**Background**

A university moves returned books between two libraries by hand cart. It wants a driverless, battery-driven four-wheeled locker vehicle to carry them along campus paths shared with walkers and cyclists. Staff load and unload it at the kerb. It is a middle-priced product: cost matters, but safety around people comes first.

**Goals**

- Carry 100 kg of books in at least four separately locked compartments of 300 litres or more together.
- Run at 10 km/h on level ground, and cover 20 km on a charge at 6 km/h.
- Climb short 15% ramps fully laden.
- Turn round on a road 6 m wide.
- Stop within 2.2 m from full speed, laden, on dry level ground. The stop function must reach performance level d of ISO 13849-1.
- When creeping at 0.2 m/s, stop within 20 mm of first touching anything ahead, across the full width.
- With a flat battery, staff must still be able to open every compartment and push the vehicle away.

**Constraints**

- 100 vehicles a year.
- At most 2.0 m long, 0.9 m wide and 1.35 m high. At most 175 kg empty.
- 48 V supply, to suit the campus chargers. Drive power 800 W.
- Outdoors all year, from -15 to +40 °C, in sun and rain, protected to IP54.
- It must survive running laden into a 50 mm kerb.
- Whatever projects at the front must bear a person stepping on it with 800 N, and a knock of 2 kN anywhere along it.
- The maker is a small vehicle and sheet-metal workshop. The volume can't pay for press tools or injection moulds.

The designer's answer:

**What a laden run asks**

I budget 150 kg empty, so 250 kg laden and about 610 N a wheel on average. A 15% ramp pulls back with 2,450 N × 0.148 = 363 N, and rolling at 3% adds 74 N. On 320 mm tyres that is 437 N × 0.16 m = 70 N m. An 800 W motor gives 2.5 N m rated and 7 N m peak; through 18:1 at 94% the wheels get 42 and 118 N m. The ramp therefore runs on the peak rating. At 3,000 rpm the wheels turn at 167 rpm, which is 10 km/h.

Two hub motors would also do it, but they need two controllers that must agree and a holding brake each. One motor on a bought transaxle with a differential needs one of each. Its spring brake holds 6 × 18 = 108 N m without power, and the ramp asks 58.

A 48 V, 30 Ah pack stores 1,440 Wh. Rolling takes about 29 Wh/km at 70% efficiency, and 150 W of electronics at 6 km/h take 25 more. That makes some 26 km.

**Where the books and the eyes go**

A top lid would give the easiest loading, but the roof is the best place for a lidar. Doors on both flanks would send staff round into the traffic. I put four doors on one flank, two by two. Each locker is about 513 × 695 mm and at least 260 mm high, or 240 under a shelf's rib: 92 litres or more. The price is a reach of almost 700 mm to the back, through an opening of 409 × 204 mm.

A roof lidar about 1.17 m up, looking 15° below level, first meets the ground 4.4 m away, some 3.5 m ahead of the bumper. A second one, partly sunk in the nose, sees what stands in that gap. Ultrasonic sensors watch corners, flanks and tail.

**Steering and springs**

Castors with differential drive turn on the spot, but they shimmy at 10 km/h and catch on kerbs. I use a rack. Twisting a standing tyre takes about 15 N m, so the rack needs 30 N m / 0.096 m = 312 N near the middle. The servo's 8 N m on a pinion of 12 mm radius gives 667 N. The inner wheel turns 30° and the outer 25°.

Double wishbones carry the front. The damper's 22 mm each way becomes 22 × 170 / 135 = 28 mm at the wheel. The transaxle is rigid, so two trailing arms lead it to one ball joint, a lateral rod locates it sideways, and two more of the same dampers carry it.

**The kerb and the frame**

I estimate 3.1 kN on that ball joint when the laden vehicle hits a 50 mm kerb. It acts 190 mm below the frame. A plain hanger of 40 × 30 × 2 mm tube would see 3,100 × 190 / 2,436 mm³ = 242 MPa, just over the yield of S235. Two braces meet it 55 mm above the joint and bring the bending to 70 MPa.

The ladder frame uses the same tube, sawn and MIG welded, with laser-cut lugs. With 200 kg spread over the wheelbase, each rail bends with 116 N m. That is 62 MPa at a drilled section, its sleeve not counted, and a 3 g jolt gives 186. Sleeves keep bolts from crushing the walls.

The lockers stand on an upper frame of aluminium tube, 20 mm wide. Its eight M8 bolts sit in 11 mm holes, which leave room for welding errors and for growth. Locker walls, doors and skirts are 1.5 mm aluminium, cut by laser and folded where needed. Knuckles and hubs are machined from C45.

**A skin that grows**

Folded sheet can't make the rounded nose, laid-up glass fibre costs hours a panel, and injection moulds are ruled out. I vacuum form 3 mm ABS and trim most of it on a router. Forming asks for walls that release, so nose and display surround leave their tools 30° above straight ahead.

ABS grows about four times as much as aluminium. Over 40 K, the end of a 1,140 mm flank moves 570 × 40 × 62e-6 = 1.4 mm against its frame. Two screws near the middle set its height, and 3 mm foam tape takes the movement. The nose seams are 3 mm of elastic polyurethane.

**Stopping beside people**

A bought two-channel safety controller reads the stop button, radio stop, bumper edge and freewheel switch. It brakes through the motor at 2.2 m/s²: 2.8² / 4.4 = 1.8 m. If the motor doesn't respond within 0.15 s, contactor and spring brake take over, and the stop takes 1.9 m. At 0.2 m/s and below both drop at once, as waiting 0.15 s would take 30 mm. A brake chopper burns what a full battery can't accept.

The bumper is a touch sensor and no crash structure. A 20 mm rubber edge sits on a 35 × 10 mm S355 bar with two stays. Between the stays, a 2 kN knock is worst a third of the way along: about 2,000 × 500 × 4 / 27 = 148 N m with the stays holding the bar, or 254 MPa against 355. A step on the edge's front, over one stay, puts about 800 × 126 mm = 101 N m on its joint. An M12 bolt with 50 kN of preload keeps the joint shut up to 203 N m.

**Leads, air and access**

Computer, control board, safety controller and converters share a weatherproof case on the front bulkhead, with two filtered fans: 80 W warm 12 l/s by about 6 K. Looms hang in ties under the floor, and the rear axle's leads have slack. The roof's leads pass a covered duct, so none lies bare in a locker.

Assembly starts with the ladder frame, then front corners, steering, rear axle and battery. The upper frame follows with lockers, doors and electronics. The nose is built on a bench and slides onto four pegs. The bumper's stays then pass through it; skirts, wheels, flanks, roof and tail close the vehicle. For the filters the bumper comes off first and then the nose, each by two screws and one plug, while the calibrated lidar stays. A hatch in the tail reaches fuses and motor controller.

**Against the brief**

- Payload: to be tested. The rails' 186 MPa at 3 g stays under S235's 235; fatigue at their welds must be worked out. Reckoned as a plain plate, a shelf of flat 1.5 mm sheet stiffened only at its edges would sag some 15 mm under 25 kg. A folded rib, 60 mm wide and almost 20 mm deep, is bonded beneath each and leaves about 3.
- Compartments: met, four with more than 370 litres before latches and ducts.
- Speed: to be tested. Unsquashed tyres give 10.05 km/h at 3,000 rpm; laden ones roll on a smaller radius, so the motor must be allowed slightly more.
- Range: to be tested, 26 km by estimate.
- Ramp: met in torque, 70 of 118 N m. How long the motor bears that without overheating must be had from its maker. The rated torque holds only about 7.8%.
- Turning: met. The bumper's outer end sweeps a circle of about 5.2 m.
- Stop in 2.2 m: to be tested, 1.9 m by sum. Only the rear wheels brake, and the spring brake's 675 N asks a grip of 0.55 with the load spread evenly, and more as the weight shifts forward; a wet path will lengthen it. In rain and down ramps it must run slower, at speeds set by braking tests. Icy ramps stay barred until gritted, as no speed is slow enough there.
- Performance level d: to be assessed, and missed where people must be seen. The controller has that rating, but computer and lidars have none. Outdoor safety scanners of that level must watch the path and trip the controller; their price is open, and so is whether their reach allows 10 km/h.
- Touch stop: missed across the full width, and to be measured over the sensing length. There the spring brake takes 0.2² / 5.4 = 7.4 mm, which leaves 63 ms for edge, controller and brake to act. The bumper spans about 735 mm of 776, and its screwed ends sense nothing. Anything lower than 212 mm, such as a foot, can reach the tyres unfelt. With its dead ends turned back, the edge must span the full width and the front tyres, which at full lock stand out about 20 mm more on each side, and a second edge must guard the gap beneath.
- Flat battery: met for the compartments, missed for pushing. One pull in the tail frees the latches, another the brakes, but the front wheels can then be steered only against the servo's 50:1 gearbox. A way to turn them by hand has to be worked out.
- Size: met, 1,785 × 776 × 1,205 mm, and about 816 mm wide with the wider edge.
- Mass: to be weighed. By estimate it is nearer 156 kg than 150.
- Supply and drive power: met in rating, 48 V and 800 W. Whether the campus chargers suit 15 LiFePO4 cells, full at about 54.8 V, must be asked.
- Climate and IP54: to be tested. The cells mustn't be charged below 0 °C, so the pack needs a heater or a frost-free charging place.
- Kerb: to be tested. The subframe keeps 79 mm of clearance at full bump. From standstill the rear wheels won't climb 50 mm: that takes at least 1,220 N × 116 mm = 142 N m.
- Front loads: the step is met on the bumper, and to be tested on the nose lidar, which projects too and must also bear the knock. The knock is missed at the bar's tips, where 2 kN × 116 mm gives 398 MPa; they begin to bend at about 1.8 kN. Bar, stays and joints must be made stronger, sized for the wider edge; that adds weight.
- Volume and tooling: met with forming tools, jigs and templates.
- Cost: not costed.

Three more weak spots stay open. The front wheels run 60 mm outside their kingpins, so a kerb kicks the rack; what that asks of tie rods, rack and servo has to be reckoned. The open door clears the flank by only 3.5 mm, of which frost takes 1.4; its tolerances must be added up. Changing the battery needs ramps or a hoist, and the university has yet to say whether it has them.

**Not yet among walkers**

The model that follows still lacks the safety scanners, the full-width edge with its stronger bar, stays and joints, the edge beneath it, and a way to steer by hand. These hold up its release, and so do the braking tests that set the speeds for rain and ramps and measure the stop at creep.

design.py (build123d, millimetres) builds the pieces and their assembly, and ends with product, the parts list, where each made piece names the folder of its shop programs. Part 1 of 5:

FILE: design.py
"""Campus book-carrying robot vehicle: the nose toward -y, the locker doors toward +x, y = 0 at the front axle."""
import math
from functools import cache

from build123d import *

UP, SIDE, FRONT = Plane.XY, Plane.YZ, Plane.XZ  # sketch planes; they face +z, +x and -y
CUT, KEEP = Mode.SUBTRACT, Mode.INTERSECT
BACK = Plane((0, 0, 0), (-1, 0, 0), (0, 1, 0))  # faces +y
X, Y, Z = Vector(1, 0, 0), Vector(0, 1, 0), Vector(0, 0, 1)
BOTH = (1, -1)                                  # the door side, then the other

# ---- Main sizes
WHEELBASE, TRACK, TYRE_D, TYRE_W = 950, 620, 320, 90
AXLE_Z, WHEEL_X = TYRE_D / 2, TRACK / 2
SIDE_X, SEAM_X, SHOULDER_Z, FLANK_TOP = 375, 320, 970, 973   # flank, seam between nose and quarter, top of the nose and of the flanks
BOX_Y0, BOX_Y1, BOX_Z0 = 152, 1292, 305         # cargo body
SKIN, GAP, BOND = 3, 4, 0.2
TAPE_W, TAPE_T = 12, 3                          # foam tape between long ABS panels and aluminium: 40 K shear it by 1.4, and it bears 9
SHEET = 1.5                                     # aluminium sheet of lockers, doors and skirts
EDGE_BREAK = 0.3                                # chamfer on the cut edges that a hand meets, before the coat
SKIRT_X, DECK_Z = 349, 964.5
BEAD, BEAD_DEPTH = 3, 5                         # elastic polyurethane between the ABS of the nose and aluminium: 40 K shear it by 1.05 at most, and it bears 9
NOSE_END, NOSE_X, QUARTER_RIM = BOX_Y0 - GAP, SEAM_X - SHEET - BEAD, SEAM_X + BEAD

# ---- Skin. An outline is a list of corners (u, v, radius), anticlockwise. Each of its edges has a roll: how far it has
# drawn in at the top of the wall, where the wall's line would meet the face, and where it runs out into the face.
BROW = [(50, SHOULDER_Z, 1500), (-90, 963, 500), (-264, 930, 50), (-292, 778, 100), (-334, 326, 100)]
NOSE = [(420, 60, 20), (420, SHOULDER_Z, 20), *BROW, (-331, 60, 20)]
NOSE_CROWN = [0, -5, -5, -3, 20, 22, 22, 0]     # how far each edge stands out on the centre line
NOSE_TUCK = [0, 0, 0, 0, 34, 34, 34, 0]         # how far each curls back at the seams, so that the quarters stand proud
NOSE_TILT = 30                                  # nose and surround leave their tools this far above straight ahead
NOSE_PULL = Plane((0, 0, 0), (1, 0, 0), (0, -math.cos(math.radians(NOSE_TILT)), math.sin(math.radians(NOSE_TILT))))
FACET = 28                                      # depth of the flat corner that carries the lamps
QUARTER = [(NOSE_END, 492, 24), (NOSE_END, FLANK_TOP, 14), *BROW, (-331, 186, 30), (-184, 166, 20), (-162, 252, 120), (-98, 320, 120)]
QUARTER_ROLLS = [(2, 4, 20), (2, 4, 40), (2, 4, 40), (2, 4, 40), *[(FACET, 56, 88)] * 3, (3, 6, 24), (-14, 16, 27), (-18, 32, 40), (-20, 40, 48)]
QUARTER_TRIM = [-0.5] * 4 + [4.6] * 3 + [-0.5] + [0] * 3   # a land at the seam; cut open along the wheel arch
QUARTER_X = (SEAM_X + BOND / 2, 346, SIDE_X)
SEAM_RUN = [(-400, 215), (-280, 215), (-200, 900), (200, 960), (200, 1000), (-400, 1000)]   # the seams are sealed within this, seen from the side
RIDGE = math.atan((QUARTER_X[1] - QUARTER_X[0]) / FACET) / 2   # half the angle between corner and cheek
SURROUND = [(520, 500, 20), (520, 982, 20), (20, 982, 1200), (-150, 973, 400), (-301, 953, 34), (-345, 726, 50), (-354, 622, 14), (-190, 500, 20)]
SURROUND_X, SURROUND_ROLL, SURROUND_FLANGE = (0, 171, 192), (0, 0, 70), 208
HOOD_PAD, HOOD_PAD_X = [(200, 900, 20), (200, 955, 20), (80, 984.5, 30), (20, 984.5, 1200), (-150, 975.5, 400), (-196, 969.5, 8), (-280, 900, 5)], (0, 92, 112)
FLANK = [(BOX_Y0, BOX_Z0, 25), (BOX_Y1 - 10, BOX_Z0, 60), (BOX_Y1 + 8, 600, 2500), (BOX_Y1, FLANK_TOP, 70), (BOX_Y0, FLANK_TOP, 12)]
FLANK_ROLLS = [(1.5, 4, 24), (2, 6, 42), (2, 6, 42), (1.5, 3, 34), (1, 2, 13)]
FLANK_X = (SEAM_X + 1, 345, SIDE_X)
FLANK_SEAM_W, FLANK_SEAM_DEPTH = 3, 0.8         # seams run the flank's length, level with the doors' top and bottom edges
FLUTE, FLUTE_R, FLUTE_LEAN = (366, 952), 35, 25  # across each shoulder above the middle post: x and z of its floor
SILL = [(158, 150, 5), (1160, 150, 40), (1272, 299, 10), (385, 299, 90), (296, 220, 200)]
SILL_ROLLS = [(0.2, 6, 24), (0.2, 4, 24), (0.2, 12, 24), (0.2, 3, 12), (0.2, 3, 12)]
SPAT = [(768, 90, 10), (1142, 90, 10), (1136, 262, 60), (1030, 347, 150), (880, 347, 150), (776, 262, 60)]
SPAT_ROLLS, SPAT_X, SPAT_Z0 = [(0.5, 8, 20), (1, 16, 36), (0.5, 5, 16), (0.5, 5, 16), (0.5, 5, 16), (1, 30, 64)], 388, 143
ROOF_Z, ROOF_X, ROOF_Y1 = 982, 186, 1280
ROOF = [(-ROOF_X, BOX_Y0, 8), (ROOF_X, BOX_Y0, 8), (ROOF_X, ROOF_Y1, 50), (-ROOF_X, ROOF_Y1, 50)]
ROOF_ROLLS = [(0.2, 1.2, 7), (0.6, 5, 22), (1, 10, 45), (0.6, 5, 22)]
HUMP, HUMP_Z = [(-115, 860, 40), (115, 860, 40), (115, 1200, 40), (-115, 1200, 40)], 1002   # over the satellite antennas
BATTEN_X, BATTEN_Y, BATTEN_H = 152, (175, 1225), ROOF_Z - SKIN - BOND / 2 - TAPE_T - DECK_Z   # they carry the roof on the deck
MAST_Y, MAST_Z, PEDESTAL_WAY_Z = 356, 1138, 1085
PEDESTAL = [(ROOF_Z + BOND / 2, 162, 190), (1020, 126, 140), (1075, 89, 95), (MAST_Z, 59, 61)]         # z, half width, half length
PEDESTAL_R, TAIL_X = 24, FLANK_X[0] - GAP
TAIL, TAIL_Y = [(-TAIL_X, BOX_Z0, 20), (TAIL_X, BOX_Z0, 20), (TAIL_X, 962, 20), (-TAIL_X, 962, 20)], (1262, 1280, 1298)
BROW_END, HOOD_END = (NOSE_PULL.z_dir.dot(Vector(0, NOSE_END, z)) for z in (SHOULDER_Z, ROOF_Z))
OPENING_Z, FLANGE_V = 596, 340                  # lower edges of the nose's opening and, seen along the pull, of the surround's flange
CHIN = [(-400, 214), (0, 184, 2500), (400, 214), (400, 1100), (-400, 1100)]   # a cut edge, with no roll under it

# ---- What sits in the skin
WINDOW, WINDOW_Z, BEZEL, BEZEL_Z = (324, 164), 822, (292, 70), 678
MODULE, MODULE_HOLES, MODULE_BACK, MODULE_SPACER = (320, 160, 15), (290, 130), 23, 70   # P10 LED module with M3 inserts
BEZEL_DEPTH, CAMERA_X, CAMERA_V, CAMERA_W = 20, 114, 6, -7
LENS_T, LENS_R, LENS_LEG, LAMP_U, TAIL_LAMP_W = 5, 3, 31, 22, 22
AMBER_Z, AMBER_L, STRIP_Z, STRIP_L, STRIP_MITRE = 840, 122, 553, 448, 27
TAIL_LAMP, TAIL_LAMP_L = (1241, 700), 256
SONAR_D = 20                                    # hole of every sensor
NOSE_SONAR, QUARTER_SONAR, DAYLIGHT_Y = (234, 382), (-286, 380), -222
FLANK_SONARS = [(207, 370), (688, 370), (1222, 370)]
TAIL_SONARS, TAIL_CAMERA = [(220, 370), (-220, 370)], (0, 880)
TAIL_STOP, TAIL_KEY, TAIL_SOCKET, PANEL_HOLE = (205, 870), (-205, 870), (-205, 820), 22.3   # IEC 60947-5-1 holes, each by two spacers
TAIL_PULLS = [(200, 490), (-200, 490)]          # they free the lockers and the brakes without power
TAIL_PARTS = [TAIL_STOP, TAIL_KEY, TAIL_SOCKET, *TAIL_PULLS]
HATCH, HATCH_LAP, HATCH_SCREW_EDGE = (0, 655, 460, 240), 22, 13                # the way to fuses, power units, and the tail's plugs and cable ends
VENT_W, VENT_Z, VENT_PITCH, VENT_X = 7, 431, 15, (98, 134, 152, 208, 226, 262)
VENT_ROWS = [(0, (0, 0)), (4, (0, 0)), *((2, (1.5 * k,) * 2) for k in BOTH), *((0, (k, k, k / 2, k / 2, k, k)) for k in BOTH)]   # four short slots and two jogged ones: first station, and height at each
VENTS = [[(side * x, VENT_Z + VENT_PITCH * row) for x, row in zip(VENT_X[first:], rows)] for side in BOTH for first, rows in VENT_ROWS]
LIDAR_D, LIDAR_H, LIDAR_DOWELS, LIDAR_THREAD = 103, 72, 88.9, 6.35             # 16-beam puck: 1/4-20 and two dowels
LIDAR_HOLE, LIDAR_PLUG_Z = LIDAR_D + 6, 12      # in the pedestal, for a lip grommet; the socket in the back of the lidar's base
NOSE_LIDAR_Y, SEAT_D, SEAT_T, SEAT_W, SEAT_WAY = -380, 112, 12, 70, (0, 77)
SEAT_BORE, SEAT_GRIP = 11, 5.5                  # the head of the lidar's screw lies in the seat
HOOD_W, HOOD_Z, HOOD_BACK = 120, (334, 460), -322
BUMPER_Y, BUMPER_Z, BUMPER_R, BUMPER_ARC = -456, 230, 770, 27.5                # front, height, inner radius, half its angle
BAR_T, EDGE_T, BUMPER_H, STAY_X, STAY_D = 10, 20, 35, 250, 20
BUMPER_CY = BUMPER_Y + BUMPER_R + BAR_T + EDGE_T
EDGE_SEAT = BUMPER_R + BAR_T + EDGE_T - 3.5     # the heads of the edge's screws lie below its face
STAY_MITRE, EDGE_SCREW_ARC = math.degrees(math.asin(STAY_X / BUMPER_R)), BUMPER_ARC - 1.2

# ---- Ladder frame
TUBE_WALL, RAIL_W, RAIL_H = 2, 30, 40
RAIL_X, RAIL_Z, RAIL_Y1 = 160, 370, 1225
RAIL_TOP, RAIL_BOTTOM = RAIL_Z + RAIL_H / 2, RAIL_Z - RAIL_H / 2
FRONT_CROSS_Y, FRONT_CROSS_X, CROSS_Y = -270, 316, (615, 1150)
RAIL_Y0, INNER_X = FRONT_CROSS_Y + RAIL_W / 2, RAIL_X - RAIL_W / 2
STAY_FOOT_D, STAY_FOOT_L, STAY_TAPER = 25, 30, 6                               # each stay's foot passes the nose's hole beside the edge's lead
STAY_SLEEVE_L, STAY_SLEEVE_BORE = 40, 13                                       # the foot's seat stands proud of the post and of its welds
STAY_THREAD, STAY_BOLT_L, STAY_TAPPED, STAY_LEAD = 12, 60, 23, 0.5
STAY_Y = FRONT_CROSS_Y - STAY_SLEEVE_L / 2
STAY_L = STAY_Y - BUMPER_CY + math.sqrt((BUMPER_R - 0.08) ** 2 - STAY_X ** 2)
STUD_H, STUD_L, FOOT_T, FOOT_REACH = 20, 19, 6, 40                             # ball centre to shoulder; thread
HANGER_Z = AXLE_Z + STUD_H + FOOT_T
SEAT_BOLT_X, NOSE_BOLT_X, SEAT_SLEEVE = 22, 298, (7, 12)
FRONT_BOLT_X = [side * x for x in (SEAT_BOLT_X, NOSE_BOLT_X) for side in BOTH]   # up through the front cross tube: the lidar's seat, then the nose
FORK_PLAY = 0.5                                 # each welded fork is this much wider than what goes in, until its bolt draws it shut
TOW_EYE, TOW_HOLE = [(1165, RAIL_BOTTOM), (1210, 258, 22), (1256, 258, 22), (1256, 312, 15), (1218, RAIL_BOTTOM)], (1231, 284)
CRUSH_D, CRUSH_BORE = 14, 9                     # sleeves that keep the bolts from crushing the tubes
BATTERY, BATTERY_Y, BATTERY_HOLES = (280, 420, 160), 382, (220, 360)
TRAY_X, TRAY_Z, TRAY_T, TRAY_BOLT_Y = INNER_X - FORK_PLAY, 150, 2, (222, 542)
ACTUATOR_Y, CHOPPER = (725, 805), (180, 90, 45)                                # the parking brake unit is screwed to the left rail there, the brake chopper to the right

# ---- Front suspension and steering
KINGPIN_X, PIVOT_X, LUG_T = 250, 80, 4
KNUCKLE_D, KNUCKLE_T, KNUCKLE_FLAT, ARM_T, ARM_SCREW = 60, 24, 20, 6, 15
ARM_HOLE, ARM_SINK = 6.4, 13.44                 # ISO 10642 M6: the heads lie flush, so that a spanner turns the ball stud over them
ARM_Z = (AXLE_Z - KNUCKLE_FLAT - STUD_H, AXLE_Z + KNUCKLE_FLAT + ARM_T + STUD_H)   # lower and upper wishbone
WISHBONE_L, SUBFRAME_Y = KINGPIN_X - PIVOT_X, 52
PIVOT_L = 2 * SUBFRAME_Y - FORK_PLAY
SLEEVE_D, SLEEVE_L, BUSH_D, PIN_D = 24, PIVOT_L - 2.4, 16, 14
RING_D, RING_H, JOINT_D, BALL_D = 38, 20, 28, 16
LEG_D, LEG_Y, LEG_SPLAY = 16, 36, 10
STEER_L, STEER_LEAN = 100, 16                   # at the end of the rack's travel: inner wheel 30 degrees, outer 25
STEER_TIP = (-STEER_L * math.sin(math.radians(STEER_LEAN)), STEER_L * math.cos(math.radians(STEER_LEAN)))
RACK_D, RACK_FLAT, RACK_STUD_X, RACK_X, RACK_Y, RACK_TRAVEL, RACK_TEETH = 19.9, 8, 115, 128, 90, 43, 35
RACK_STOP, RACK_RUN = RACK_TRAVEL + 1, RACK_TRAVEL + 15                        # lock stop, and half the toothed flat
GUIDE_D, GUIDE_PLAY, GUIDE_TAPPED, TONGUE_LEAD = 20, 0.04, 10, 0.5
GUIDE_HEAD, GUIDE_FLATS, GUIDE_HEAD_T, HEAD_PLAY = 26, 22, 8, 0.08
TONGUE_L, SLOT_W, SLOT_FLOOR, SLOT_PLAY = 18, 6, 6.5, 0.06                     # 6.5 N m of roll press the tongue with 20 MPa
RACK_Z = ARM_Z[1] - STUD_H - RACK_FLAT
GEAR_M, PINION_TEETH, BACKLASH, PINION_W, PINION_L, SERVO_SHAFT = 1, 24, 0.08, 18, 30, 12
PINION_Y = RACK_Y + RACK_FLAT - GEAR_M + GEAR_M * PINION_TEETH / 2
HOUSING_X, HOUSING_Y, HOUSING_Z = 32, (SUBFRAME_Y + LUG_T, PINION_Y + 32), (RACK_Z - 18, RACK_Z + 32)
HOUSING_BORE, HOUSING_POCKET, HOUSING_SCREWS = 24, 30, (0, RACK_Z + 7, 40, 30)
BUSH_SEAT = HOUSING_BORE + 0.06
GUIDE_L, TONGUE_TOP = RACK_Y - HOUSING_Y[0] - 10.1, RACK_Y - HOUSING_Y[0] - SLOT_FLOOR - 0.3
SERVO_PILOT, SERVO_PCD = 50, 70                 # 60 mm servo flange
ROD_END_L = 40                                  # ball centre to the end of the shank
DAMPER_L, DAMPER_STROKE, EYE_W, SPRING_SEAT = 200, 22, 24, 42
COLLAR_D, COLLAR_T, EYE_BOLT, BOLT_THREAD = 18, 2.5, 50, 26                    # every eye sits in a fork, on the plain shank of an ISO 4014 bolt
LUG_Y = [k * (EYE_W + FORK_PLAY + LUG_T) / 2 for k in BOTH]
FORK_Y = LUG_Y[0] + LUG_T / 2
# Dual-rate spring, 154 long when free: 20 N/mm until its 7 close coils shut at 134, then 50 N/mm. It gives 600 N as drawn and 1700 N at the end.
# Empty, each spring carries 330 to 400 N; laden, a rear one carries 750 N with 19 left, and the body rolls about 7 degrees a g.
SPRING_D, SPRING_WIRE, SPRING_L = 44, 6, 130
DAMPER_TOP, BUMP_L, BUMP_SQUEEZE = 120, 14, 6   # a rubber on the rod takes the end of the stroke
BUMP_Z = DAMPER_TOP + DAMPER_STROKE - BUMP_SQUEEZE
FRONT_EYE = (215, ARM_Z[1] + 28)
HUB_X, HUB_D, HUB_FLANGE, HUB_FACE, STUB_D, STUB_END = (272, 316), 54, 112, 304, 20, 336
HUB_SEAT, WASHER_T = 41.98, 5                   # 42 N7
WHEEL_PCD, WEB_T, RIM_D, RIM_LIP, RIM_W = 90, 6, 152, 172, 76                  # 6 inch rim, four M10 on PCD 90

# ---- Rear axle
PIVOT_Y, TRAIL_D, TRAIL_WALL, TRAIL_SPLAY, TRAIL_OFFSET = CROSS_Y[0] + FOOT_REACH, 25, 3, 30, 5
# The axle pulls and pushes on a pillow ball in a fork, and two braces lead that into the rails. A kerb of 50 gives 3.1 kN laden:
# 70 MPa in the hanger, 40 in each brace and 20 of shear in the bolt. Driving and braking swing the hanger's stress by 31 MPa.
PILLOW_D, PILLOW_W, PILLOW_BOLT = 22, 32, 65
FORK_Z = [AXLE_Z + k * (PILLOW_W + FORK_PLAY) / 2 for k in (-1, 1)]            # inner faces of the fork
BRACE_D, BRACE_Z, BRACE_REACH, VENT_HOLE = 16, 215, 170, 5
BRACE = Vector(RAIL_X - RAIL_H / 2, BRACE_REACH, RAIL_BOTTOM - BRACE_Z)        # from the hanger's side to the rail's underside
BRACE_FOOT = Plane((RAIL_H / 2, CROSS_Y[0], BRACE_Z), BRACE.cross(X).cross(BRACE), BRACE)
PAD, PAD_Y, PAD_X, BRACKET_T, BRACKET_SCREWS = 40, 28, (138, 220), 6, (158, 0, 0, 50)
REAR_EYE_X = 202
BRACKET_Y = WHEELBASE - PAD_Y - BRACKET_T
REAR_EYE_Y = BRACKET_Y - EYE_W / 2
BRACKET = [(PAD_X[0], -37, 8), (172, -37, 8), (PAD_X[1], -12, 8), (PAD_X[1], 12, 8), (172, 37, 8), (PAD_X[0], 37, 8)]
ROD_Y, ROD_X = 1025, (-RAIL_X - FOOT_REACH, 180)
ROD_SCREWS = (ROD_X[1] + 4, WHEELBASE + 18, 40, 0)
ROD_L = ROD_X[1] - ROD_X[0] - 2 * 22
GEAR_X, GEAR_RISE, LAY_AT, MOTOR_AT = (25, 100), 49, 50.5, 100.5               # gear case; shafts along a line that rises forward
LAY, MOTOR = ((-d * math.cos(math.radians(GEAR_RISE)), d * math.sin(math.radians(GEAR_RISE))) for d in (LAY_AT, MOTOR_AT))
MOTOR_D, MOTOR_L, BRAKE_L, AXLE_END, DRUM_X, DRUM_D = 104, 150, 42, 262, (266, 286), 100

# ---- Upper frame and lockers
BAR, BOW_H, FLOOR_T = 20, 30, 2
POST_X, POST_Y = SIDE_X - SKIN - TAPE_T - BAR / 2, (174, 689, 1204)
BASE_Z, TOP_Z = RAIL_TOP + BAR / 2, DECK_Z - SHEET - BOW_H - BAR / 2
POST_Z, POST_L, BAY = (BASE_Z + TOP_Z) / 2, TOP_Z - BASE_Z - BAR, POST_Y[1] - POST_Y[0]
FLOOR_Z, LINING_X = RAIL_TOP + BAR + FLOOR_T, POST_X - BAR / 2 - SHEET
WALL_Y = [y - BAR / 2 for y in POST_Y]          # rear face of each bulkhead
BODY_BOLT_Y = (POST_Y[0], 430, WHEELBASE, POST_Y[2])
BODY_HOLE, BODY_SPACER, BODY_TAPPED = 11, 15, 22   # the body floats 1.5 each way on its M8 bolts
BEARER_Y = (*BODY_BOLT_Y, POST_Y[1])
MAST_W, MAST_T, MAST_TOP, MAST_FOOT, BOW_HOLE_X = 96, 3, MAST_Z - SKIN - 2, 108, 130
BOW_Y, BOW_X, BOW_MITRE = (*POST_Y, MAST_Y - 35, MAST_Y + 35), 355, 35
DECK_X = POST_X - BAR / 2 + TUBE_WALL + SHEET   # the deck's edges are folded down onto the top rails, outside the lockers
GUTTER_X, GUTTER_Y, GUTTER_Z = 312, (129, BOX_Y0 - SHEET), (947, 958)          # the deck's front edge: it leads the roof's rain past both sides of the electronics case
RIVET_HOLE, CLINCH_HOLE, NUT_HOLE, BUSH_HOLE = 4.1, {4: 5.4, 6: 8.7}, {4: 6, 6: 9}, 32
WALL_RIVET_Z, LINING_RIVET_Z = (POST_Z - 220, POST_Z + 220), (POST_Z - 120, POST_Z + 120)
LINING_RIVET_Y, SKIRT_RIVET_Y, RIVET_SINK = 470, (260, 620, 1150), 7.5         # the skirt's rivets are set from outside, flush under the flank's tape
SHELF_Z, SHELF_LIP, SHELF_BACK, SHELF_RIVET_X, SHELF_RIB = POST_Z + 12, 22, 32, 200, (60, 18)   # the rib's clear width and depth: it ends above the doors' openings
DOOR_W, DOOR_H, DOOR_T = BAY - BAR - 10, 240, 21
DOOR_Y, DOOR_Z = [y + BAR / 2 + 5 for y in POST_Y[:2]], [POST_Z + k * (DOOR_H + GAP) / 2 for k in BOTH]
DOORS = [(y, z) for y in DOOR_Y for z in DOOR_Z]
HINGE_X, HINGE_Y, HINGE_Z, HINGE_RIVET, DOOR_SWING = SIDE_X - 5, 5, 85, 22, 100   # the open door clears the flank by 3.5, of which frost takes 1.4
LEAF_T, GOOSENECK_W = 4, 20                                                    # the hinge's leaf on the post, and its gooseneck
CHECK_X, CHECK_Y, CHECK_L, CHECK_PIN = POST_X + 2, 160, 280, 5                 # sliding door check: its pin in the door's flange, and its arm
CHECK_OPEN = Vector(HINGE_X - CHECK_X, HINGE_Y - CHECK_Y) + Vector(CHECK_X - HINGE_X, CHECK_Y - HINGE_Y).rotate(Axis.Z, -DOOR_SWING)
CHECK_END = CHECK_OPEN.Y + math.sqrt(CHECK_L ** 2 - CHECK_OPEN.X ** 2)         # where the slider ends the door's swing
CHECK_RIVET_Y, CHECK_H = (round(CHECK_END) - 36, CHECK_L + 24), TOP_Z - BAR / 2 - DOOR_Z[0] - DOOR_H / 2
DETENT_Y, DETENT_L, DETENT_T = CHECK_END + 2.5, 30, 0.8                        # a leaf that the slider bends by 0.5: 5 N at the door's edge
LINER_W, LINER_H, LINER_T, LINER_Y = DOOR_W - 48, DOOR_H - 8, 2, DOOR_W / 2 + 6
OPENING, SEAL_W, SEAL_T = (LINER_W - 28, LINER_H - 28), 5, 6.5
STRIKER_RIVETS, STRIKER_Y = [(360, 12), (360, -12)], DOOR_W - SHEET
LATCH_X, LATCH_T, LATCH_BOLT, LATCH_LIFT, LATCH_SCREWS = (272, LINING_X - 2.8), 13, (330, 338), 6, [(281, 20), (315, -20)]
LATCH_WAY_X, LATCH_WAY_D = 298, 12              # each latch's lead and release cable leave its back, through the bulkhead
NOSE_PEGS, PEG_D, PEG_L, PEG_TIP, PEG_TAPPED, PEG_HOLE = [(298, z) for z in (520, 865)], 12, 24, 6, 11, 18
CHEEK_REAR = WALL_Y[0] - SHEET - GAP
CLEAT_W, CLEAT_LEG, CLEAT_RIVET, CLEAT_PITCH = 50, 25, 15, 30                  # bonded laps that tie the nose and the quarters to the cheeks
BED_W = 18                                                                     # of the polyurethane on each lap
NOSE_CLEAT_Z, BROW_CLEAT_Y, QUARTER_BRACKETS = (470, 660), 100, [(103, 560), (103, 860), (-190, 432)]
TAIL_SCREWS = [(side * x, z) for side in BOTH for x, z in ((240, 450), (240, TAIL_STOP[1]), (170, TAIL_STOP[1]))]
GUARD_X, GUARD_RIVET_X = (246, 345), (272, 322)
GUARD_TIP, GUARD_KNEE, GUARD_TAB = (205, RAIL_TOP - 115), (110, RAIL_TOP), 24  # wheel liner, from its axle; a tab at each tip is riveted to the skirt
NOSE_FLOOR_RIVET_Y, NOSE_FLOOR_Y = (-200, 110), FRONT_CROSS_Y - RAIL_W / 2
ARCH_Z, ARCH_R = 165, (190, 200)
STRUT_Y, STRUT_T, SILL_SCREW_Z = (BODY_BOLT_Y[1], *POST_Y[1:]), 3, 266         # struts brace each skirt; their screws hold the sill
FLANK_SCREWS = [(POST_Y[1] + 90 * k, 365) for k in BOTH]                       # they set the flank's height, and it grows from them both ways
BOSS_D, BOSS_L = 20, SIDE_X - SKIN - BOND / 2 - SKIRT_X
FLANK_NOTCH = (1266, 500)                       # the flank's rim is cut back to the skirt below and before this corner

# ---- Electrics. A unit: x, z, width, height, depth
PLATE_T, MOUNT_H, EAR = 3, 20, 8
PLATE_Y = WALL_Y[0] - SHEET - MOUNT_H - PLATE_T
MOUNTS = [(x, z) for x in (205, 0, -205) for z in (474, 876)]
COMPUTER, ROUTER, NAVIGATOR, SAFETY = (-80, 770, 220, 170, 70), (-140, 630, 100, 60, 28), (0, 630, 80, 60, 30), (140, 630, 130, 70, 40)
CONVERTERS = [(-140, 540, 110, 74, 32), (20, 540, 110, 74, 32), (160, 535, 64, 50, 22)]   # 24 V, 12 V, and the stop circuit's own 12 V
CONTROLLER, CONTACTOR, FUSE_BOX = (110, 615, 180, 105, 50), (-60, 615, 60, 70, 50), (-170, 615, 90, 110, 45)
BOARD, BOARD_AT, BOARD_HOLES, BOARD_LIFT = (160, 100, 1.6), (132, 770), (150, 90), 7
CASE, CASE_Y, CASE_RIM = (0, 684, 524, 520), 45, 36                            # the weatherproof case round the plate; its front, and the rim there
CASE_FOOT = WALL_Y[0] - SHEET - TAPE_T
LID_T, LID_GAP, SEAL_FREE, LID_EDGE, LID_SCREW_EDGE = 2, 3.5, 5, 12, 21
LID_Y = CASE_Y - LID_GAP - LID_T
# Air comes in by the grilles, is blown onto the computer's fins, and leaves by a duct under the vehicle: 80 W warm 12 l/s by 6 K
FANS, FAN_W, FAN_HOLES, FAN_T = [(-80, 780), (0, 530)], 120, 105, 25
FILTER_W, FILTER_T, FILTER_GROOVE = 138, 35, 2
DUCT_LIP = 18                                   # a duct: clear width, depth, length, and how far along its rivets or screws stand
EXHAUST, LATCH_DUCT, ROOF_DUCT = (146, 70, 215, (85, 190)), (48, 44, 402, (40, 315)), (76, 70, 75, (55,))
EXHAUST_Z, LATCH_DUCT_Z, ROOF_DUCT_Z = RAIL_TOP + 3, FLOOR_Z + 0.5, DECK_Z - 2   # their open ends
SPEAKER, SPEAKER_HOLES = (-100, 440), 42
UPSTAND_X, UPSTAND_Z, HOOD_SCREWS = 135, 492, [(30, 480), (-30, 480)]          # it carries speaker and lidar hood, and leaves the grilles free
NOSE_PLUG, NOSE_PLUG_RIVETS = (212, -150), 66
EDGE_SOCKET, EDGE_SOCKET_D = (245, -222), 10    # M8 socket to IEC 61076-2-104, facing down from the nose floor
NOSE_FLOOR_WAYS, FLOOR_WAYS = [(110, 85), (-110, 85), (0, -225)], [(x, 1237) for x in (60, -60, -110, 110, 0)]
WALL_WAY, CASE_WAY_Z = (0, 913), 476
DECK_WAYS = [(0, 212), (0, MAST_Y)]             # for the roof's cables, and for a key to the lidar's screw
LATCH_WAYS, SMALL_WAY = [(LATCH_WAY_X, POST_Y[1] + 22), (215, FLOOR_WAYS[0][1])], 16   # in the floor: under the latch duct, and in the tail
ANTENNA_Y, SOCKET_W, SOCKET_H, SENSOR_L = (945, 1115), 18, 24, 18
AERIALS, AERIAL_D = [(-60, 465), (60, 465)], 60  # cellular and radio stop, on the deck inside the pedestal
SERVO_PLUG_Z, TIE_HOLE, TIE_DROP = HOUSING_Z[1] + 154, 6.5, 11                 # looms hang in ties under the cross members
LOOM_X = [*(x for x, _ in FLOOR_WAYS[:4]), -35]  # signals, 48 V feeds, battery, motor, tail and latches
LOOM_STATIONS = [(BODY_BOLT_Y[1], RAIL_TOP), (CROSS_Y[0], RAIL_BOTTOM), (WHEELBASE, RAIL_TOP), (CROSS_Y[1], RAIL_BOTTOM)]
LOOM_TIES = [(x, *station) for x, first in zip(LOOM_X, (0, 0, 2, 3, 0)) for station in LOOM_STATIONS[first:]]
PLUGS = {"supply": (-58, -40), "chassis": (-44, -40), "safety": (-29, -40), "parking brake": (-11, -40), **{f"sensors {k}": (14 * k - 7, -40) for k in range(1, 5)}, "speaker": (62, -40),
         "fan 1": (70, 24), "fan 2": (70, 8), "display": (-64, 27), "computer": (-62, 40), "front lamps": (-40, 40), "tail lamps": (-20, 40),
         **{f"latch {k}": (x, 40) for k, x in enumerate((-4, 13, 32, 54), 1)}}   # on the control board; only leads that may change places have like plugs

# ---- Standard parts: head diameter or flats, and height
CAP = {3: (5.5, 3), 4: (7, 4), 5: (8.5, 5), 6: (10, 6), 6.35: (9.5, 6.35), 8: (13, 8), 10: (16, 10)}
BUTTON = {4: (7.6, 2.2), 5: (9.5, 2.75), 6: (10.5, 3.3), 8: (14, 4.4)}
HEX = {6: (10, 4), 8: (13, 5.3), 10: (16, 6.4)}
FLANGED_HEX = {12: (16, 11.5, 26.6, 1.8)}       # DIN 6921, with the flange's diameter and rim
LOCK_NUT = {4: (7, 3.8), 6: (10, 5.2), 8: (13, 6.8), 10: (16, 8.4), 12: (18, 10.8)}


# ======== Features that many pieces share
def outline(corners, insets=0, wall=0):
    """A closed wire of lines and arcs. Each edge moves in by its inset, and then by its wall, which keeps the arcs concentric."""
    n = len(corners)
    insets, wall = ([v] * n if isinstance(v, (int, float)) else v for v in (insets, wall))
    spots = [Vector(c[0], c[1]) for c in corners]
    ways = [(spots[(i + 1) % n] - spots[i]).normalized() for i in range(n)]
    bends = []
    for i, corner in enumerate(corners):
        a, b = ways[i - 1], ways[i]
        turn = math.atan2(a.cross(b).Z, a.dot(b))
        spot = spots[i] + (b * (insets[i - 1] + wall[i - 1]) - a * (insets[i] + wall[i])) / math.sin(turn)
        radius, hand = corner[2] if len(corner) > 2 else 0, math.copysign(1, turn)
        if radius:
            radius = max(radius - hand * min(insets[i - 1], insets[i]), min(radius, 5)) - hand * min(wall[i - 1], wall[i])
        run = radius * math.tan(abs(turn) / 2)
        bends.append((spot - a * run, spot + (b - a).normalized() * radius * (1 / math.cos(turn / 2) - 1), spot + b * run, radius))
    edges = []
    for i, (start, middle, end, radius) in enumerate(bends):
        edges += [Edge.make_three_point_arc(start, middle, end)] if radius else []
        edges += [Edge.make_line(end, bends[(i + 1) % n][0])] if (end - bends[(i + 1) % n][0]).length > 1e-6 else []
    return Wire(edges)


def rect(u0, u1, v0, v1, radius=0):
    (u0, u1), (v0, v1) = sorted((u0, u1)), sorted((v0, v1))
    return [(u0, v0, radius), (u1, v0, radius), (u1, v1, radius), (u0, v1, radius)]


def centred(u, v, width, height, radius=0):
    return rect(u - width / 2, u + width / 2, v - height / 2, v + height / 2, radius)


def mirrored(half):
    """A whole outline from its half on +u."""
    return [*half, *((-c[0], *c[1:]) for c in reversed(half))]


def grid(u, v, du, dv):
    """Four holes du x dv apart, or two where one of these is 0."""
    return sorted({(u + a * du / 2, v + b * dv / 2) for a in BOTH for b in BOTH})


def circle_of(d, count=4, start=45, u=0, v=0):
    return [(u + d / 2 * math.cos(a), v + d / 2 * math.sin(a)) for a in (math.radians(start + 360 * k / count) for k in range(count))]


def prism(plane, corners, start, end, mode=Mode.ADD, insets=0):
    """Extrudes an outline from start to end along the plane's normal."""
    with BuildSketch(plane.offset(start)) as sketch:
        add(Face(outline(corners, insets)))
    extrude(sketch.sketch, end - start, dir=plane.z_dir, mode=mode)


def block(x0, x1, y0, y1, z0, z1, radius=0, mode=Mode.ADD):
    prism(UP, rect(x0, x1, y0, y1, radius), z0, z1, mode)


def rounds(plane, spots, d, start, end, mode=Mode.ADD):
    """Round bosses at the spots, from start to end along the plane's normal."""
    with BuildSketch(plane.offset(start)) as sketch:
        with Locations(*spots):
            Circle(d / 2)
    extrude(sketch.sketch, end - start, dir=plane.z_dir, mode=mode)


def holes(plane, spots, d, start, end):
    rounds(plane, spots, d, start, end, CUT)


def hexagon(flats, start, end, mode=Mode.ADD):
    with BuildSketch(UP.offset(start)) as sketch:
        RegularPolygon(flats / 2, 6, major_radius=False)
    extrude(sketch.sketch, end - start, dir=(0, 0, 1), mode=mode)


def turned(profile, mode=Mode.ADD):
    """Revolves an outline of (radius, z) about z."""
    with BuildSketch(FRONT) as sketch:
        add(Face(outline(profile)))
    revolve(sketch.sketch, Axis.Z, mode=mode)


def pan(plane, corners, rolls, heights, wall=0):
    """A panel's body: straight walls from the first height to the second, then a roll into the flat face at the third. With wall: the room inside."""
    foot, knee, face = heights

    def rolled(roll, t):
        along, up = (1 - t) * (roll[1] - roll[0]) + t * (roll[2] - roll[1]), (1 - t) * (face - knee)
        size = math.hypot(along, up)
        return (1 - t) ** 2 * roll[0] + 2 * t * (1 - t) * roll[1] + t * t * roll[2], wall * up / size, face - (face - knee) * (1 - t) ** 2 - wall * along / size

    def at_height(roll, height):
        low, high = 0, 1
        for _ in range(50):
            low, high = ((low + high) / 2, high) if rolled(roll, (low + high) / 2)[2] < height else (low, (low + high) / 2)
        return rolled(roll, high)[:2]

    levels = [face - wall - (face - wall - knee) * (1 - k / 6) ** 2 for k in range(7)]
    sections = [plane.offset(h) * outline(corners, *zip(*(at_height(roll, h) for roll in rolls))) for h in levels]
    rim = plane.offset(foot) * outline(corners, [0 if r[0] >= 0 else r[0] - 2 for r in rolls], [wall * math.hypot(1, max(r[0], 0) / (knee - foot)) for r in rolls])
    skins = [*Solid.make_loft([rim, sections[0]], True).faces(), *Solid.make_loft(sections).faces()]
    return Solid(Shell([f for f in skins if any(abs(plane.to_local_coords(Vector(v)).Z - knee) > 1e-4 for v in f.vertices())])).fix()


def folded(plane, path, thickness, start, end):
    """A folded sheet: path is one of its faces, the metal lies to the left, and each bend has an inner radius of one thickness."""
    spots = [Vector(*p) for p in path]
    normals = [Z.cross(b - a).normalized() for a, b in zip(spots, spots[1:])]
    near, far = [], []
    for spot, a, b in zip(spots, [normals[0], *normals], [*normals, normals[-1]]):
        turn, other = a.cross(b).Z, spot + (a + b) * thickness / (1 + a.dot(b))
        radii = (0, 0) if abs(turn) < 1e-9 else (2 * thickness, thickness) if turn > 0 else (thickness, 2 * thickness)
        near.append((spot.X, spot.Y, radii[0]))
        far.append((other.X, other.Y, radii[1]))
    prism(plane, near + far[::-1], start, end)


def box_tube(plane, width, height, start, end):
    prism(plane, centred(0, 0, width, height, TUBE_WALL), start, end)
    prism(plane, centred(0, 0, width - 2 * TUBE_WALL, height - 2 * TUBE_WALL), start, end, CUT)


def sleeve(bore, outside, start, end, lead=0.5):
    """A ring about z with a lead-in at both mouths."""
    r = bore / 2
    turned([(r + lead, start), (outside / 2, start), (outside / 2, end), (r + lead, end), (r, end - lead), (r, start + lead)])


def facing(origin, z_dir, x_dir=None):
    """A plane at origin whose z points along z_dir."""
    z_dir = Vector(z_dir)
    return Plane(origin, x_dir or (X if abs(z_dir.Z) > 0.99 else Z.cross(z_dir)), z_dir)


def at(origin, z_dir=Z, x_dir=None):
    return Location(facing(origin, z_dir, x_dir))


def handed(plane, side):
    """The same seat on either side of the vehicle."""
    flip = lambda v: Vector(side * v.X, v.Y, v.Z)
    return Plane(flip(plane.origin), flip(plane.x_dir) * side, flip(plane.z_dir))


def seat_on(body, start, way):
    """The tangent plane where a line from start first meets a body."""
    point, normal = body.find_intersection_points(Axis(start, way))[0]
    return Plane(point, z_dir=normal)


def face_of(corners, edge, z):
    """The flat face on one edge of a side outline, at height z on the centre line; its v runs upward."""
    a, b = (Vector(0, *corners[k][:2]) for k in (edge, edge + 1))
    return Plane(a + (b - a) * ((z - a.Z) / (b.Z - a.Z)), X, X.cross(a - b))


def facet_of(edge, z):
    """The flat corner of the left quarter on that edge, at height z."""
    face = face_of(QUARTER, edge, z)
    across = (X * (QUARTER_X[1] - QUARTER_X[0]) - face.z_dir * FACET).normalized()
    return Plane(face.origin + X * QUARTER_X[0] + across * LAMP_U, across, across.cross(face.y_dir))


def ridge_of(facet):
    """Where that corner meets the inside of the cheek; z points out along their bisector."""
    out = (facet.z_dir - X).normalized()
    return Plane(facet.origin + facet.x_dir * ((SEAM_X - SHEET - facet.origin.X) / facet.x_dir.X) + out * 2 * BOND, facet.y_dir.cross(out), out)


def seen(plane, on, corners):
    """An outline on one plane, as it is seen along the normal of another."""
    return [(*tuple(plane.to_local_coords(on.from_local_coords(c[:2])))[:2], *c[2:]) for c in corners]


# ======== Skin: each body with wall = 0 is the outside, and with wall = SKIN the forming tool
def nose_insets(u):
    """How far each edge of the nose has drawn in, between the centre line (0) and the seam (1)."""
    return [tuck * u ** 6 - crown * (1 - u * u) for crown, tuck in zip(NOSE_CROWN, NOSE_TUCK)]


@cache
def nose_body(wall):
    def section(u):
        walls = [wall * math.hypot(1, (6 * tuck * u ** 5 + 2 * crown * u) / SEAM_X) for crown, tuck in zip(NOSE_CROWN, NOSE_TUCK)]
        return SIDE.offset(u * SEAM_X) * outline(NOSE, nose_insets(u), walls)

    return Solid.make_loft([section(0.17 * k) for k in range(-6, 7)])


@cache
def surround_body(wall, ease=0):
    """The tool's sides are eased, because the sheet bridges at the flange's root."""
    half = pan(SIDE, SURROUND, [SURROUND_ROLL] * len(SURROUND), [max(x - ease, 0) for x in SURROUND_X], wall)
    with BuildPart() as body:
        add(half)
        add(pan(SIDE, HOOD_PAD, [(0, 0, 16)] * len(HOOD_PAD), HOOD_PAD_X, wall))
        mirror(about=SIDE)
        add(nose_body(SKIN + BOND + wall))
    return body.part


@cache
def quarter_body(wall):
    return pan(SIDE, QUARTER, QUARTER_ROLLS, QUARTER_X, wall)


@cache
def flank_body(wall):
    along = Z.rotate(Axis.Y, -FLUTE_LEAN)
    with BuildPart() as body:
        add(pan(SIDE, FLANK, FLANK_ROLLS, FLANK_X, wall))
        holes(Plane((FLUTE[0], POST_Y[1], FLUTE[1]), Y.cross(along), along), [(FLUTE_R, 0)], 2 * (FLUTE_R + wall), -50, 50)
    return body.part


@cache
def sill_body(wall):
    with BuildPart() as body:
        add(pan(SIDE, SILL, SILL_ROLLS, (SKIRT_X + BOND / 2, SKIRT_X + 2, SIDE_X), wall))
        add(pan(SIDE, SPAT, SPAT_ROLLS, (SKIRT_X + BOND / 2, SKIRT_X + 3, SPAT_X), wall))
    return body.part


@cache
def roof_body(wall):
    with BuildPart() as body:
        add(pan(UP, ROOF, ROOF_ROLLS, (DECK_Z + TAPE_T, DECK_Z + TAPE_T + 2, ROOF_Z), wall))
        add(pan(UP, HUMP, [(10, 24, 44)] * 4, (ROOF_Z - 8, ROOF_Z + 4, HUMP_Z), wall))
    return body.part


@cache
def pedestal_body(wall):
    rows = []
    for k, (z, width, length) in enumerate(PEDESTAL):
        a, b = PEDESTAL[max(k - 1, 0)], PEDESTAL[min(k + 1, len(PEDESTAL) - 1)]
        leans = [math.hypot(1, (a[i] - b[i]) / (b[0] - a[0])) for i in (2, 1, 2, 1)]
        radius = PEDESTAL_R + wall * (min(leans) - 1 / max(leans) ** 2)
        rows.append(UP.offset(z) * outline(centred(0, MAST_Y, 2 * width, 2 * length, radius), 0, [wall * lean for lean in leans]))
    with BuildPart() as body:
        add(Solid.make_loft(rows))
        if wall:
            split(bisect_by=UP.offset(MAST_Z - wall), keep=Keep.BOTTOM)
        else:
            fillet(body.faces().sort_by(Axis.Z)[-1].edges(), SKIN)
    return body.part


@cache
def tail_body(wall):
    return pan(BACK, TAIL, [(1.5, 4, 26)] * 4, TAIL_Y, wall)


@cache
def liner_body(wall):
    return pan(UP, centred(0, 0, LINER_W, LINER_H, 12), [(0.8, 1.3, 6)] * 4, (0, 13, DOOR_T - SHEET), wall)


@cache
def case_body(wall):
    return pan(FRONT, centred(*CASE, 30), [(6, 6.5, LID_EDGE)] * 4, (-CASE_FOOT, -CASE_Y - 9, -CASE_Y), wall)


@cache
def case_seats():
    """Cable entries: two in the floor of the case, then one in each side."""
    return [*(seat_on(case_body(0), (*way, 0), Z) for way in NOSE_FLOOR_WAYS[:2]), *(seat_on(case_body(0), (side * SIDE_X, NOSE_FLOOR_WAYS[0][1], CASE_WAY_Z), -X * side) for side in BOTH)]


@cache
def nose_seats():
    return [seat_on(nose_body(0), (side * NOSE_SONAR[0], -500, NOSE_SONAR[1]), Y) for side in BOTH]


@cache
def quarter_seat():
    return seat_on(quarter_body(0), (500, *QUARTER_SONAR), -X)


@cache
def pedestal_seat():
    return seat_on(pedestal_body(0), (0, 2 * MAST_Y, PEDESTAL_WAY_Z), -Y)


@cache
def hood_seat():
    return seat_on(surround_body(0), (0, DAYLIGHT_Y, 1100), -Z)


WINDOW_FACE, BEZEL_FACE = face_of(SURROUND, 4, WINDOW_Z), face_of(SURROUND, 5, BEZEL_Z)
AMBER_FACE, STRIP_FACE = facet_of(4, AMBER_Z), facet_of(5, STRIP_Z)
TAIL_LAMP_FACE = facing((FLANK_X[2], *TAIL_LAMP), X)
CARRIER_FACE = WINDOW_FACE.offset(-(MODULE_BACK + MODULE_SPACER))
SURROUND_WINDOWS = [seen(FRONT, WINDOW_FACE, centred(0, 0, *WINDOW, 4)), seen(FRONT, BEZEL_FACE, centred(0, 0, *BEZEL, 6))]
LAMP_SLOTS = [seen(SIDE, face, centred(0, v, 12, 78, 4)) for face, v in ((AMBER_FACE, 0), *((STRIP_FACE, 145 * k) for k in (1, 0, -1)))]
TAIL_LAMP_SLOT = centred(*TAIL_LAMP, 10, TAIL_LAMP_L - 30, 4)
LIDAR_WINDOW = rect(-HOOD_W / 2, HOOD_W / 2, *HOOD_Z, 6)
DOOR_OPENINGS = [centred(y + DOOR_W / 2, POST_Z, DOOR_W + 2 * GAP + 1, 2 * DOOR_H + 3 * GAP, 5) for y in DOOR_Y]
FLANK_SEAMS = [POST_Z + k * (DOOR_H + GAP) for k in BOTH]
NOSE_OPENING = rect(-SURROUND_X[2], SURROUND_X[2], OPENING_Z, 1100, 12)
SURROUND_TRIM = rect(-SURROUND_FLANGE, SURROUND_FLANGE, FLANGE_V, 1100)
ROOF_OPENING = centred(0, MAST_Y, 260, 320, 30)
CASE_OPENING = centred(*CASE[:2], *(size - 2 * CASE_RIM for size in CASE[2:]), 10)
LID_SCREWS = [(a * (CASE[2] / 2 - LID_SCREW_EDGE), CASE[1] + b * (CASE[3] / 2 - LID_SCREW_EDGE))
              for b, row in ((1, (1, 0, -1)), (0, BOTH), (-1, (1, 0.45, -0.45, -1))) for a in row]
HATCH_OPENING = centred(*HATCH, 10)
HATCH_SCREWS = [(a * (HATCH[2] / 2 - 20), HATCH[1] + b * (HATCH[3] / 2 + HATCH_SCREW_EDGE)) for a in (1, 0, -1) for b in BOTH] + grid(*HATCH[:2], HATCH[2] + 2 * HATCH_SCREW_EDGE, 0)
FAN_SCREWS = [spot for fan in FANS for spot in grid(*fan, FAN_HOLES, FAN_HOLES)[1:3]]
FILTER_SCREWS = [spot for fan in FANS for spot in grid(*fan, FAN_HOLES, FAN_HOLES)[::3]]
SPEAKER_SCREWS = grid(*SPEAKER, SPEAKER_HOLES, SPEAKER_HOLES)[::3]

# ======== Formed panels
def grilles():
    with BuildSketch(FRONT.offset(300)) as slots:
        for vent in VENTS:
            for a, b in zip(vent, vent[1:]):
                with Locations(Location((Vector(*a) + Vector(*b)) / 2, math.degrees(math.atan2(b[1] - a[1], b[0] - a[0])))):
                    SlotCenterToCenter(math.dist(a, b), VENT_W)
    return slots.sketch


def make_nose_panel():
    with BuildPart() as nose:
        add(nose_body(0))
        block(-NOSE_X, NOSE_X, -400, 200, 100, 1000, mode=KEEP)
        add(nose_body(SKIN), mode=CUT)
        split(bisect_by=NOSE_PULL.offset(BROW_END))
        prism(FRONT, CHIN, -200, 400, KEEP)
        prism(FRONT, NOSE_OPENING, -200, 400, CUT)
        prism(FRONT, LIDAR_WINDOW, 300, 400, CUT)
        extrude(grilles(), 100, mode=CUT)
        holes(FRONT, grid(0, BUMPER_Z, 2 * STAY_X, 0), STAY_D + 10, 300, 400)
        for seat in nose_seats():
            holes(seat, [(0, 0)], SONAR_D, -8, 4)
    return nose.part


def make_display_surround():
    with BuildPart() as surround:
        add(surround_body(0))
        prism(NOSE_PULL, SURROUND_TRIM, HOOD_END, 900, KEEP)
        add(surround_body(SKIN), mode=CUT)
        for window in SURROUND_WINDOWS:
            prism(FRONT, window, 290, 400, CUT)
        holes(hood_seat(), [(0, 0)], SONAR_D, -8, 4)
    return surround.part


@cache
def make_left_quarter():
    with BuildPart() as quarter:
        add(quarter_body(0))
        add(quarter_body(SKIN), mode=CUT)
        prism(SIDE, QUARTER, QUARTER_RIM, SIDE_X + 10, KEEP, QUARTER_TRIM)
        for slot in LAMP_SLOTS:
            prism(SIDE, slot, SEAM_X, SIDE_X, CUT)
        holes(quarter_seat(), [(0, 0)], SONAR_D, -8, 4)
    return quarter.part


def other_hand(piece):
    with BuildPart() as other:
        add(piece)
        mirror(about=SIDE, mode=Mode.REPLACE)
    return other.part


def make_right_quarter():
    return other_hand(make_left_quarter())


def flank(openings):
    with BuildPart() as panel:
        add(flank_body(0))
        add(flank_body(SKIN), mode=CUT)
        block(SEAM_X, SKIRT_X + 1, 0, FLANK_NOTCH[0], 0, FLANK_NOTCH[1], mode=CUT)
        prism(SIDE, SPAT, SEAM_X, SPAT_X, CUT, -GAP)
        for opening in (*openings, TAIL_LAMP_SLOT):
            prism(SIDE, opening, SIDE_X - 2 * SKIN, SPAT_X, CUT)
        holes(SIDE, FLANK_SONARS, SONAR_D, SIDE_X - 2 * SKIN, SPAT_X)
        for z in FLANK_SEAMS:
            block(SIDE_X - FLANK_SEAM_DEPTH, SPAT_X, BOX_Y0, BOX_Y1, z - FLANK_SEAM_W / 2, z + FLANK_SEAM_W / 2, mode=CUT)
    return panel.part


def make_left_flank():
    return flank(DOOR_OPENINGS)


def make_right_flank():
    return other_hand(flank([]))                # plain


@cache
def make_left_sill():
    with BuildPart() as sill:
        add(sill_body(0))
        add(sill_body(SKIN), mode=CUT)
        split(bisect_by=UP.offset(SPAT_Z0))
    return sill.part


def make_right_sill():
    return other_hand(make_left_sill())


def make_roof():
    with BuildPart() as roof:
        add(roof_body(0))
        add(roof_body(SKIN), mode=CUT)
        prism(UP, ROOF_OPENING, DECK_Z, HUMP_Z, CUT)
    return roof.part


def make_roof_batten():
    with BuildPart() as batten:
        block(-TAPE_W / 2, TAPE_W / 2, *BATTEN_Y, 0, BATTEN_H)
    return batten.part


def make_pedestal():
    with BuildPart() as pedestal:
        add(pedestal_body(0))
        add(pedestal_body(SKIN), mode=CUT)
        holes(UP, [(0, MAST_Y)], LIDAR_HOLE, MAST_Z - 5, MAST_Z + 5)
        holes(pedestal_seat(), [(0, 0)], BUSH_HOLE, -8, 4)   # the lidar's lead goes in at the back
    return pedestal.part


def make_tail_panel():
    with BuildPart() as tail:
        add(tail_body(0))
        add(tail_body(SKIN), mode=CUT)
        for spots, d in ((TAIL_SCREWS, 5.5), ([*TAIL_SONARS, TAIL_CAMERA], SONAR_D), (TAIL_PARTS, PANEL_HOLE), (HATCH_SCREWS, NUT_HOLE[4])):
            holes(FRONT, spots, d, -TAIL_Y[2] - 1, -TAIL_Y[1])
        prism(FRONT, HATCH_OPENING, -TAIL_Y[2] - 1, -TAIL_Y[1], CUT)
    return tail.part


def make_tail_hatch():
    with BuildPart() as hatch:
        prism(UP, HATCH_OPENING, 0, SKIN, insets=-HATCH_LAP)
        holes(UP, HATCH_SCREWS, 5, 0, SKIN)
    return hatch.part


def make_door_liner():
    with BuildPart() as liner:
        add(liner_body(0))
        add(liner_body(LINER_T), mode=CUT)
    return liner.part


def make_electronics_case():                    # its flange is taped all round to the front bulkhead
    with BuildPart() as case:
        add(case_body(0))
        prism(FRONT, centred(*CASE), -CASE_FOOT, SKIN - CASE_FOOT, insets=-TAPE_W)
        add(case_body(SKIN), mode=CUT)
        prism(FRONT, CASE_OPENING, -CASE_Y - 5, 0, CUT)
        holes(FRONT, LID_SCREWS, NUT_HOLE[4], -CASE_Y - 5, 0)
        for seat in case_seats():
            holes(seat, [(0, 0)], BUSH_HOLE, -8, 4)
    return case.part


# ======== Lenses, window and inserts
def lens_section():
    """A V that wraps the quarter's front edge."""
    u, w = LENS_LEG * math.sin(RIDGE), -LENS_LEG * math.cos(RIDGE)
    heel = (u + LENS_T * math.cos(RIDGE), w + LENS_T * math.sin(RIDGE), LENS_R)
    return [(0, 0), (u, w), heel, (0, LENS_T / math.sin(RIDGE), LENS_T), (-heel[0], *heel[1:]), (-u, w)]


def make_amber_lens():
    h = AMBER_L / 2
    with BuildPart() as lens:
        prism(FRONT, lens_section(), -h, h)
        prism(SIDE, [(-h, -LENS_LEG), (h, -LENS_LEG, 30), (h, LENS_T + 1, LENS_R), (-h, LENS_T + 1)], -LENS_LEG, LENS_LEG, KEEP)
    return lens.part


def make_corner_strip():
    with BuildPart() as lens:
        prism(FRONT, lens_section(), -STRIP_L / 2, STRIP_L)
        split(bisect_by=facing(-Y * STRIP_L / 2, Y.rotate(Axis.X, STRIP_MITRE)))
    return lens.part


def make_tail_lens():
    with BuildPart() as lens:
        prism(UP, centred(0, 0, TAIL_LAMP_W, TAIL_LAMP_L, 8), 0, LENS_T)
        fillet(lens.edges().group_by(Axis.Z)[-1], LENS_R)
    return lens.part


def make_display_window():
    with BuildPart() as pane:
        prism(UP, centred(0, 0, WINDOW[0] + 16, WINDOW[1] + 16, 5), 0, SKIN)
    return pane.part


def make_camera_bezel():
    """The recess under the display: a sloping floor, a brow in the middle and a boss on each side. z = 0 is bonded behind the surround."""
    w, h = BEZEL[0] / 2, BEZEL[1] / 2
    with BuildPart() as bezel:
        prism(UP, centred(0, 0, BEZEL[0] + 16, BEZEL[1] + 14, 8), -2.5, 0)
        for wall, mode in ((2.5, Mode.ADD), (0, CUT)):
            mouth = outline(rect(-w, w, -h, h, 6), -1.4 * wall)
            back = UP.offset(-BEZEL_DEPTH - wall) * outline(rect(8 - w, w - 8, 20 - h, h - 2, 6), -wall)
            add(Solid.make_loft([mouth, back], True), mode=mode)
        prism(UP, rect(-72, 72, h - 16, h, 3), -BEZEL_DEPTH - 1, -8)
        rounds(UP, grid(0, CAMERA_V, 2 * CAMERA_X, 0), 32, -BEZEL_DEPTH - 1, CAMERA_W)
        holes(UP, [(CAMERA_X, CAMERA_V)], SONAR_D, -BEZEL_DEPTH - 5, 0)
        holes(UP, [(-CAMERA_X, CAMERA_V)], SONAR_D, -BEZEL_DEPTH, 0)
    return bezel.part


def make_lidar_hood():
    """The niche behind the nose lidar. It stays on the nose floor, so that the nose comes off over the lidar."""
    with BuildPart() as hood:
        prism(FRONT, LIDAR_WINDOW, -HOOD_BACK - 2.5, 360, insets=-2.5)
        prism(FRONT, LIDAR_WINDOW, 331, 360, insets=-9)
        add(nose_body(SKIN + 1), mode=KEEP)
        prism(SIDE, [(HOOD_BACK, HOOD_Z[1] - 2), (NOSE_FLOOR_Y, HOOD_Z[1] - 2), (NOSE_FLOOR_Y, UPSTAND_Z), (NOSE_FLOOR_Y - 3, UPSTAND_Z), (NOSE_FLOOR_Y - 3, HOOD_Z[1] + 2.5, 3), (HOOD_BACK, HOOD_Z[1] + 2.5)], -45, 45)
        holes(FRONT, HOOD_SCREWS, 4.5, -NOSE_FLOOR_Y, 3 - NOSE_FLOOR_Y)
        prism(FRONT, LIDAR_WINDOW, -HOOD_BACK, 400, CUT)
        prism(FRONT, rect(-SEAT_W / 2 - 2, SEAT_W / 2 + 2, HOOD_Z[0] + 2, RAIL_BOTTOM + 16, 2), 300, 330, CUT)
    return hood.part


def make_lidar_seat():
    with BuildPart() as seat:
        with BuildSketch() as plan:
            Circle(SEAT_D / 2)
            add(Face(outline(rect(-SEAT_W / 2, SEAT_W / 2, 0, RAIL_Y0 - NOSE_LIDAR_Y, 6))))
            fillet(plan.vertices().sort_by_distance((0, SEAT_D / 2, 0))[:2], 8)
        extrude(amount=-SEAT_T)
        holes(UP, [(0, 0), *grid(0, FRONT_CROSS_Y - NOSE_LIDAR_Y, 2 * SEAT_BOLT_X, 0)], 6.6, -SEAT_T, 0)
        holes(UP, grid(0, 0, 0, LIDAR_DOWELS), 4.2, -SEAT_T, 0)
        holes(UP, [(0, 0)], SEAT_BORE, -SEAT_T, -SEAT_GRIP)
        holes(UP, [SEAT_WAY], 16, -SEAT_T, 0)   # cable way
    return seat.part


# ======== Bumper, about the centre of its arc
def round_the_nose(section):
    with BuildSketch(SIDE.rotated((0, 0, 180 - BUMPER_ARC))) as sketch:
        add(Face(outline(section)))
    revolve(sketch.sketch, Axis.Z, 2 * BUMPER_ARC)


def edge_screw_face(side):
    return FRONT.rotated((0, 0, side * EDGE_SCREW_ARC))


EDGE_LEAD = FRONT.rotated((0, 0, STAY_MITRE - 1.6))


def make_bumper_bar():
    with BuildPart() as bar:
        round_the_nose(rect(BUMPER_R, BUMPER_R + BAR_T, -BUMPER_H / 2, BUMPER_H / 2))
        for side in BOTH:
            holes(edge_screw_face(side), [(0, 0)], 5, BUMPER_R - 1, BUMPER_R + 2 * BAR_T)
        holes(EDGE_LEAD, [(0, 0)], 6, BUMPER_R - 1, BUMPER_R + 2 * BAR_T)
    return bar.part


def make_safety_edge():
    r, h = BUMPER_R + BAR_T, BUMPER_H / 2
    with BuildPart() as edge:
        round_the_nose([(r, -h), (r + EDGE_T, -h, 7), (r + EDGE_T, h, 7), (r, h)])
        ends = edge.faces().sort_by(Axis.X)
        fillet([rim for end in (ends[0], ends[-1]) for rim in end.edges().sort_by_distance((0, 0, 0))[1:]], 6)
        for side in BOTH:
            holes(edge_screw_face(side), [(0, 0)], 5.5, BUMPER_R, BUMPER_R + 40)
            holes(edge_screw_face(side), [(0, 0)], 10.5, EDGE_SEAT, BUMPER_R + 40)
    return edge.part


def make_bumper_stay():
    foot, shank = STAY_FOOT_D / 2, STAY_D / 2
    with BuildPart() as stay:
        turned([(0, 0), (foot, 0), (foot, STAY_FOOT_L), (shank, STAY_FOOT_L + STAY_TAPER), (shank, STAY_L + 10), (0, STAY_L + 10)])
        split(bisect_by=UP.offset(STAY_L).rotated((0, STAY_MITRE, 0)), keep=Keep.BOTTOM)
        holes(UP, [(0, 0)], STAY_THREAD, 0, STAY_TAPPED)
        chamfer(stay.faces().sort_by(Axis.Z)[0].inner_wires()[0].edges(), STAY_LEAD)
        chamfer(stay.faces().sort_by(Axis.Z)[0].outer_wire().edges(), EDGE_BREAK)
    return stay.part


# ======== Sheet metal of the body
GUARD_END = facing((0, *GUARD_TIP), Vector(0, *GUARD_KNEE) - Vector(0, *GUARD_TIP), X)
TAB_RIVET = tuple(GUARD_END.from_local_coords((0, 9 - GUARD_TAB, GUARD_TAB / 2)))[1:]
TAB_RIVETS = [TAB_RIVET, *grid(WHEELBASE, TAB_RIVET[1], 2 * TAB_RIVET[0], 0)]


def make_skirt():
    top = RAIL_TOP + BAR - 0.5
    with BuildPart() as skirt:
        prism(UP, [(120, 150), (1156, 150, 40), (1262, 292, 10), (1240, top, 5), (158, top), (158, 476, 3), (106, 476, 10), (-100, 330, 3), (-100, 290)], 0, SHEET)
        for y, radius in zip((0, WHEELBASE), ARCH_R):
            holes(UP, [(y, ARCH_Z)], 2 * radius, 0, SHEET)
        for y in BEARER_Y:
            prism(UP, centred(y, BASE_Z + 2, BAR + 6, BAR + 6, 1), 0, SHEET, CUT)
        holes(UP, [*((y, BASE_Z) for y in SKIRT_RIVET_Y), *TAB_RIVETS], RIVET_HOLE, 0, SHEET)
        holes(UP, FLANK_SONARS, SMALL_WAY, 0, SHEET)
        holes(UP, [*((y, SILL_SCREW_Z) for y in STRUT_Y), *FLANK_SCREWS], 5.5, 0, SHEET)
    return skirt.part
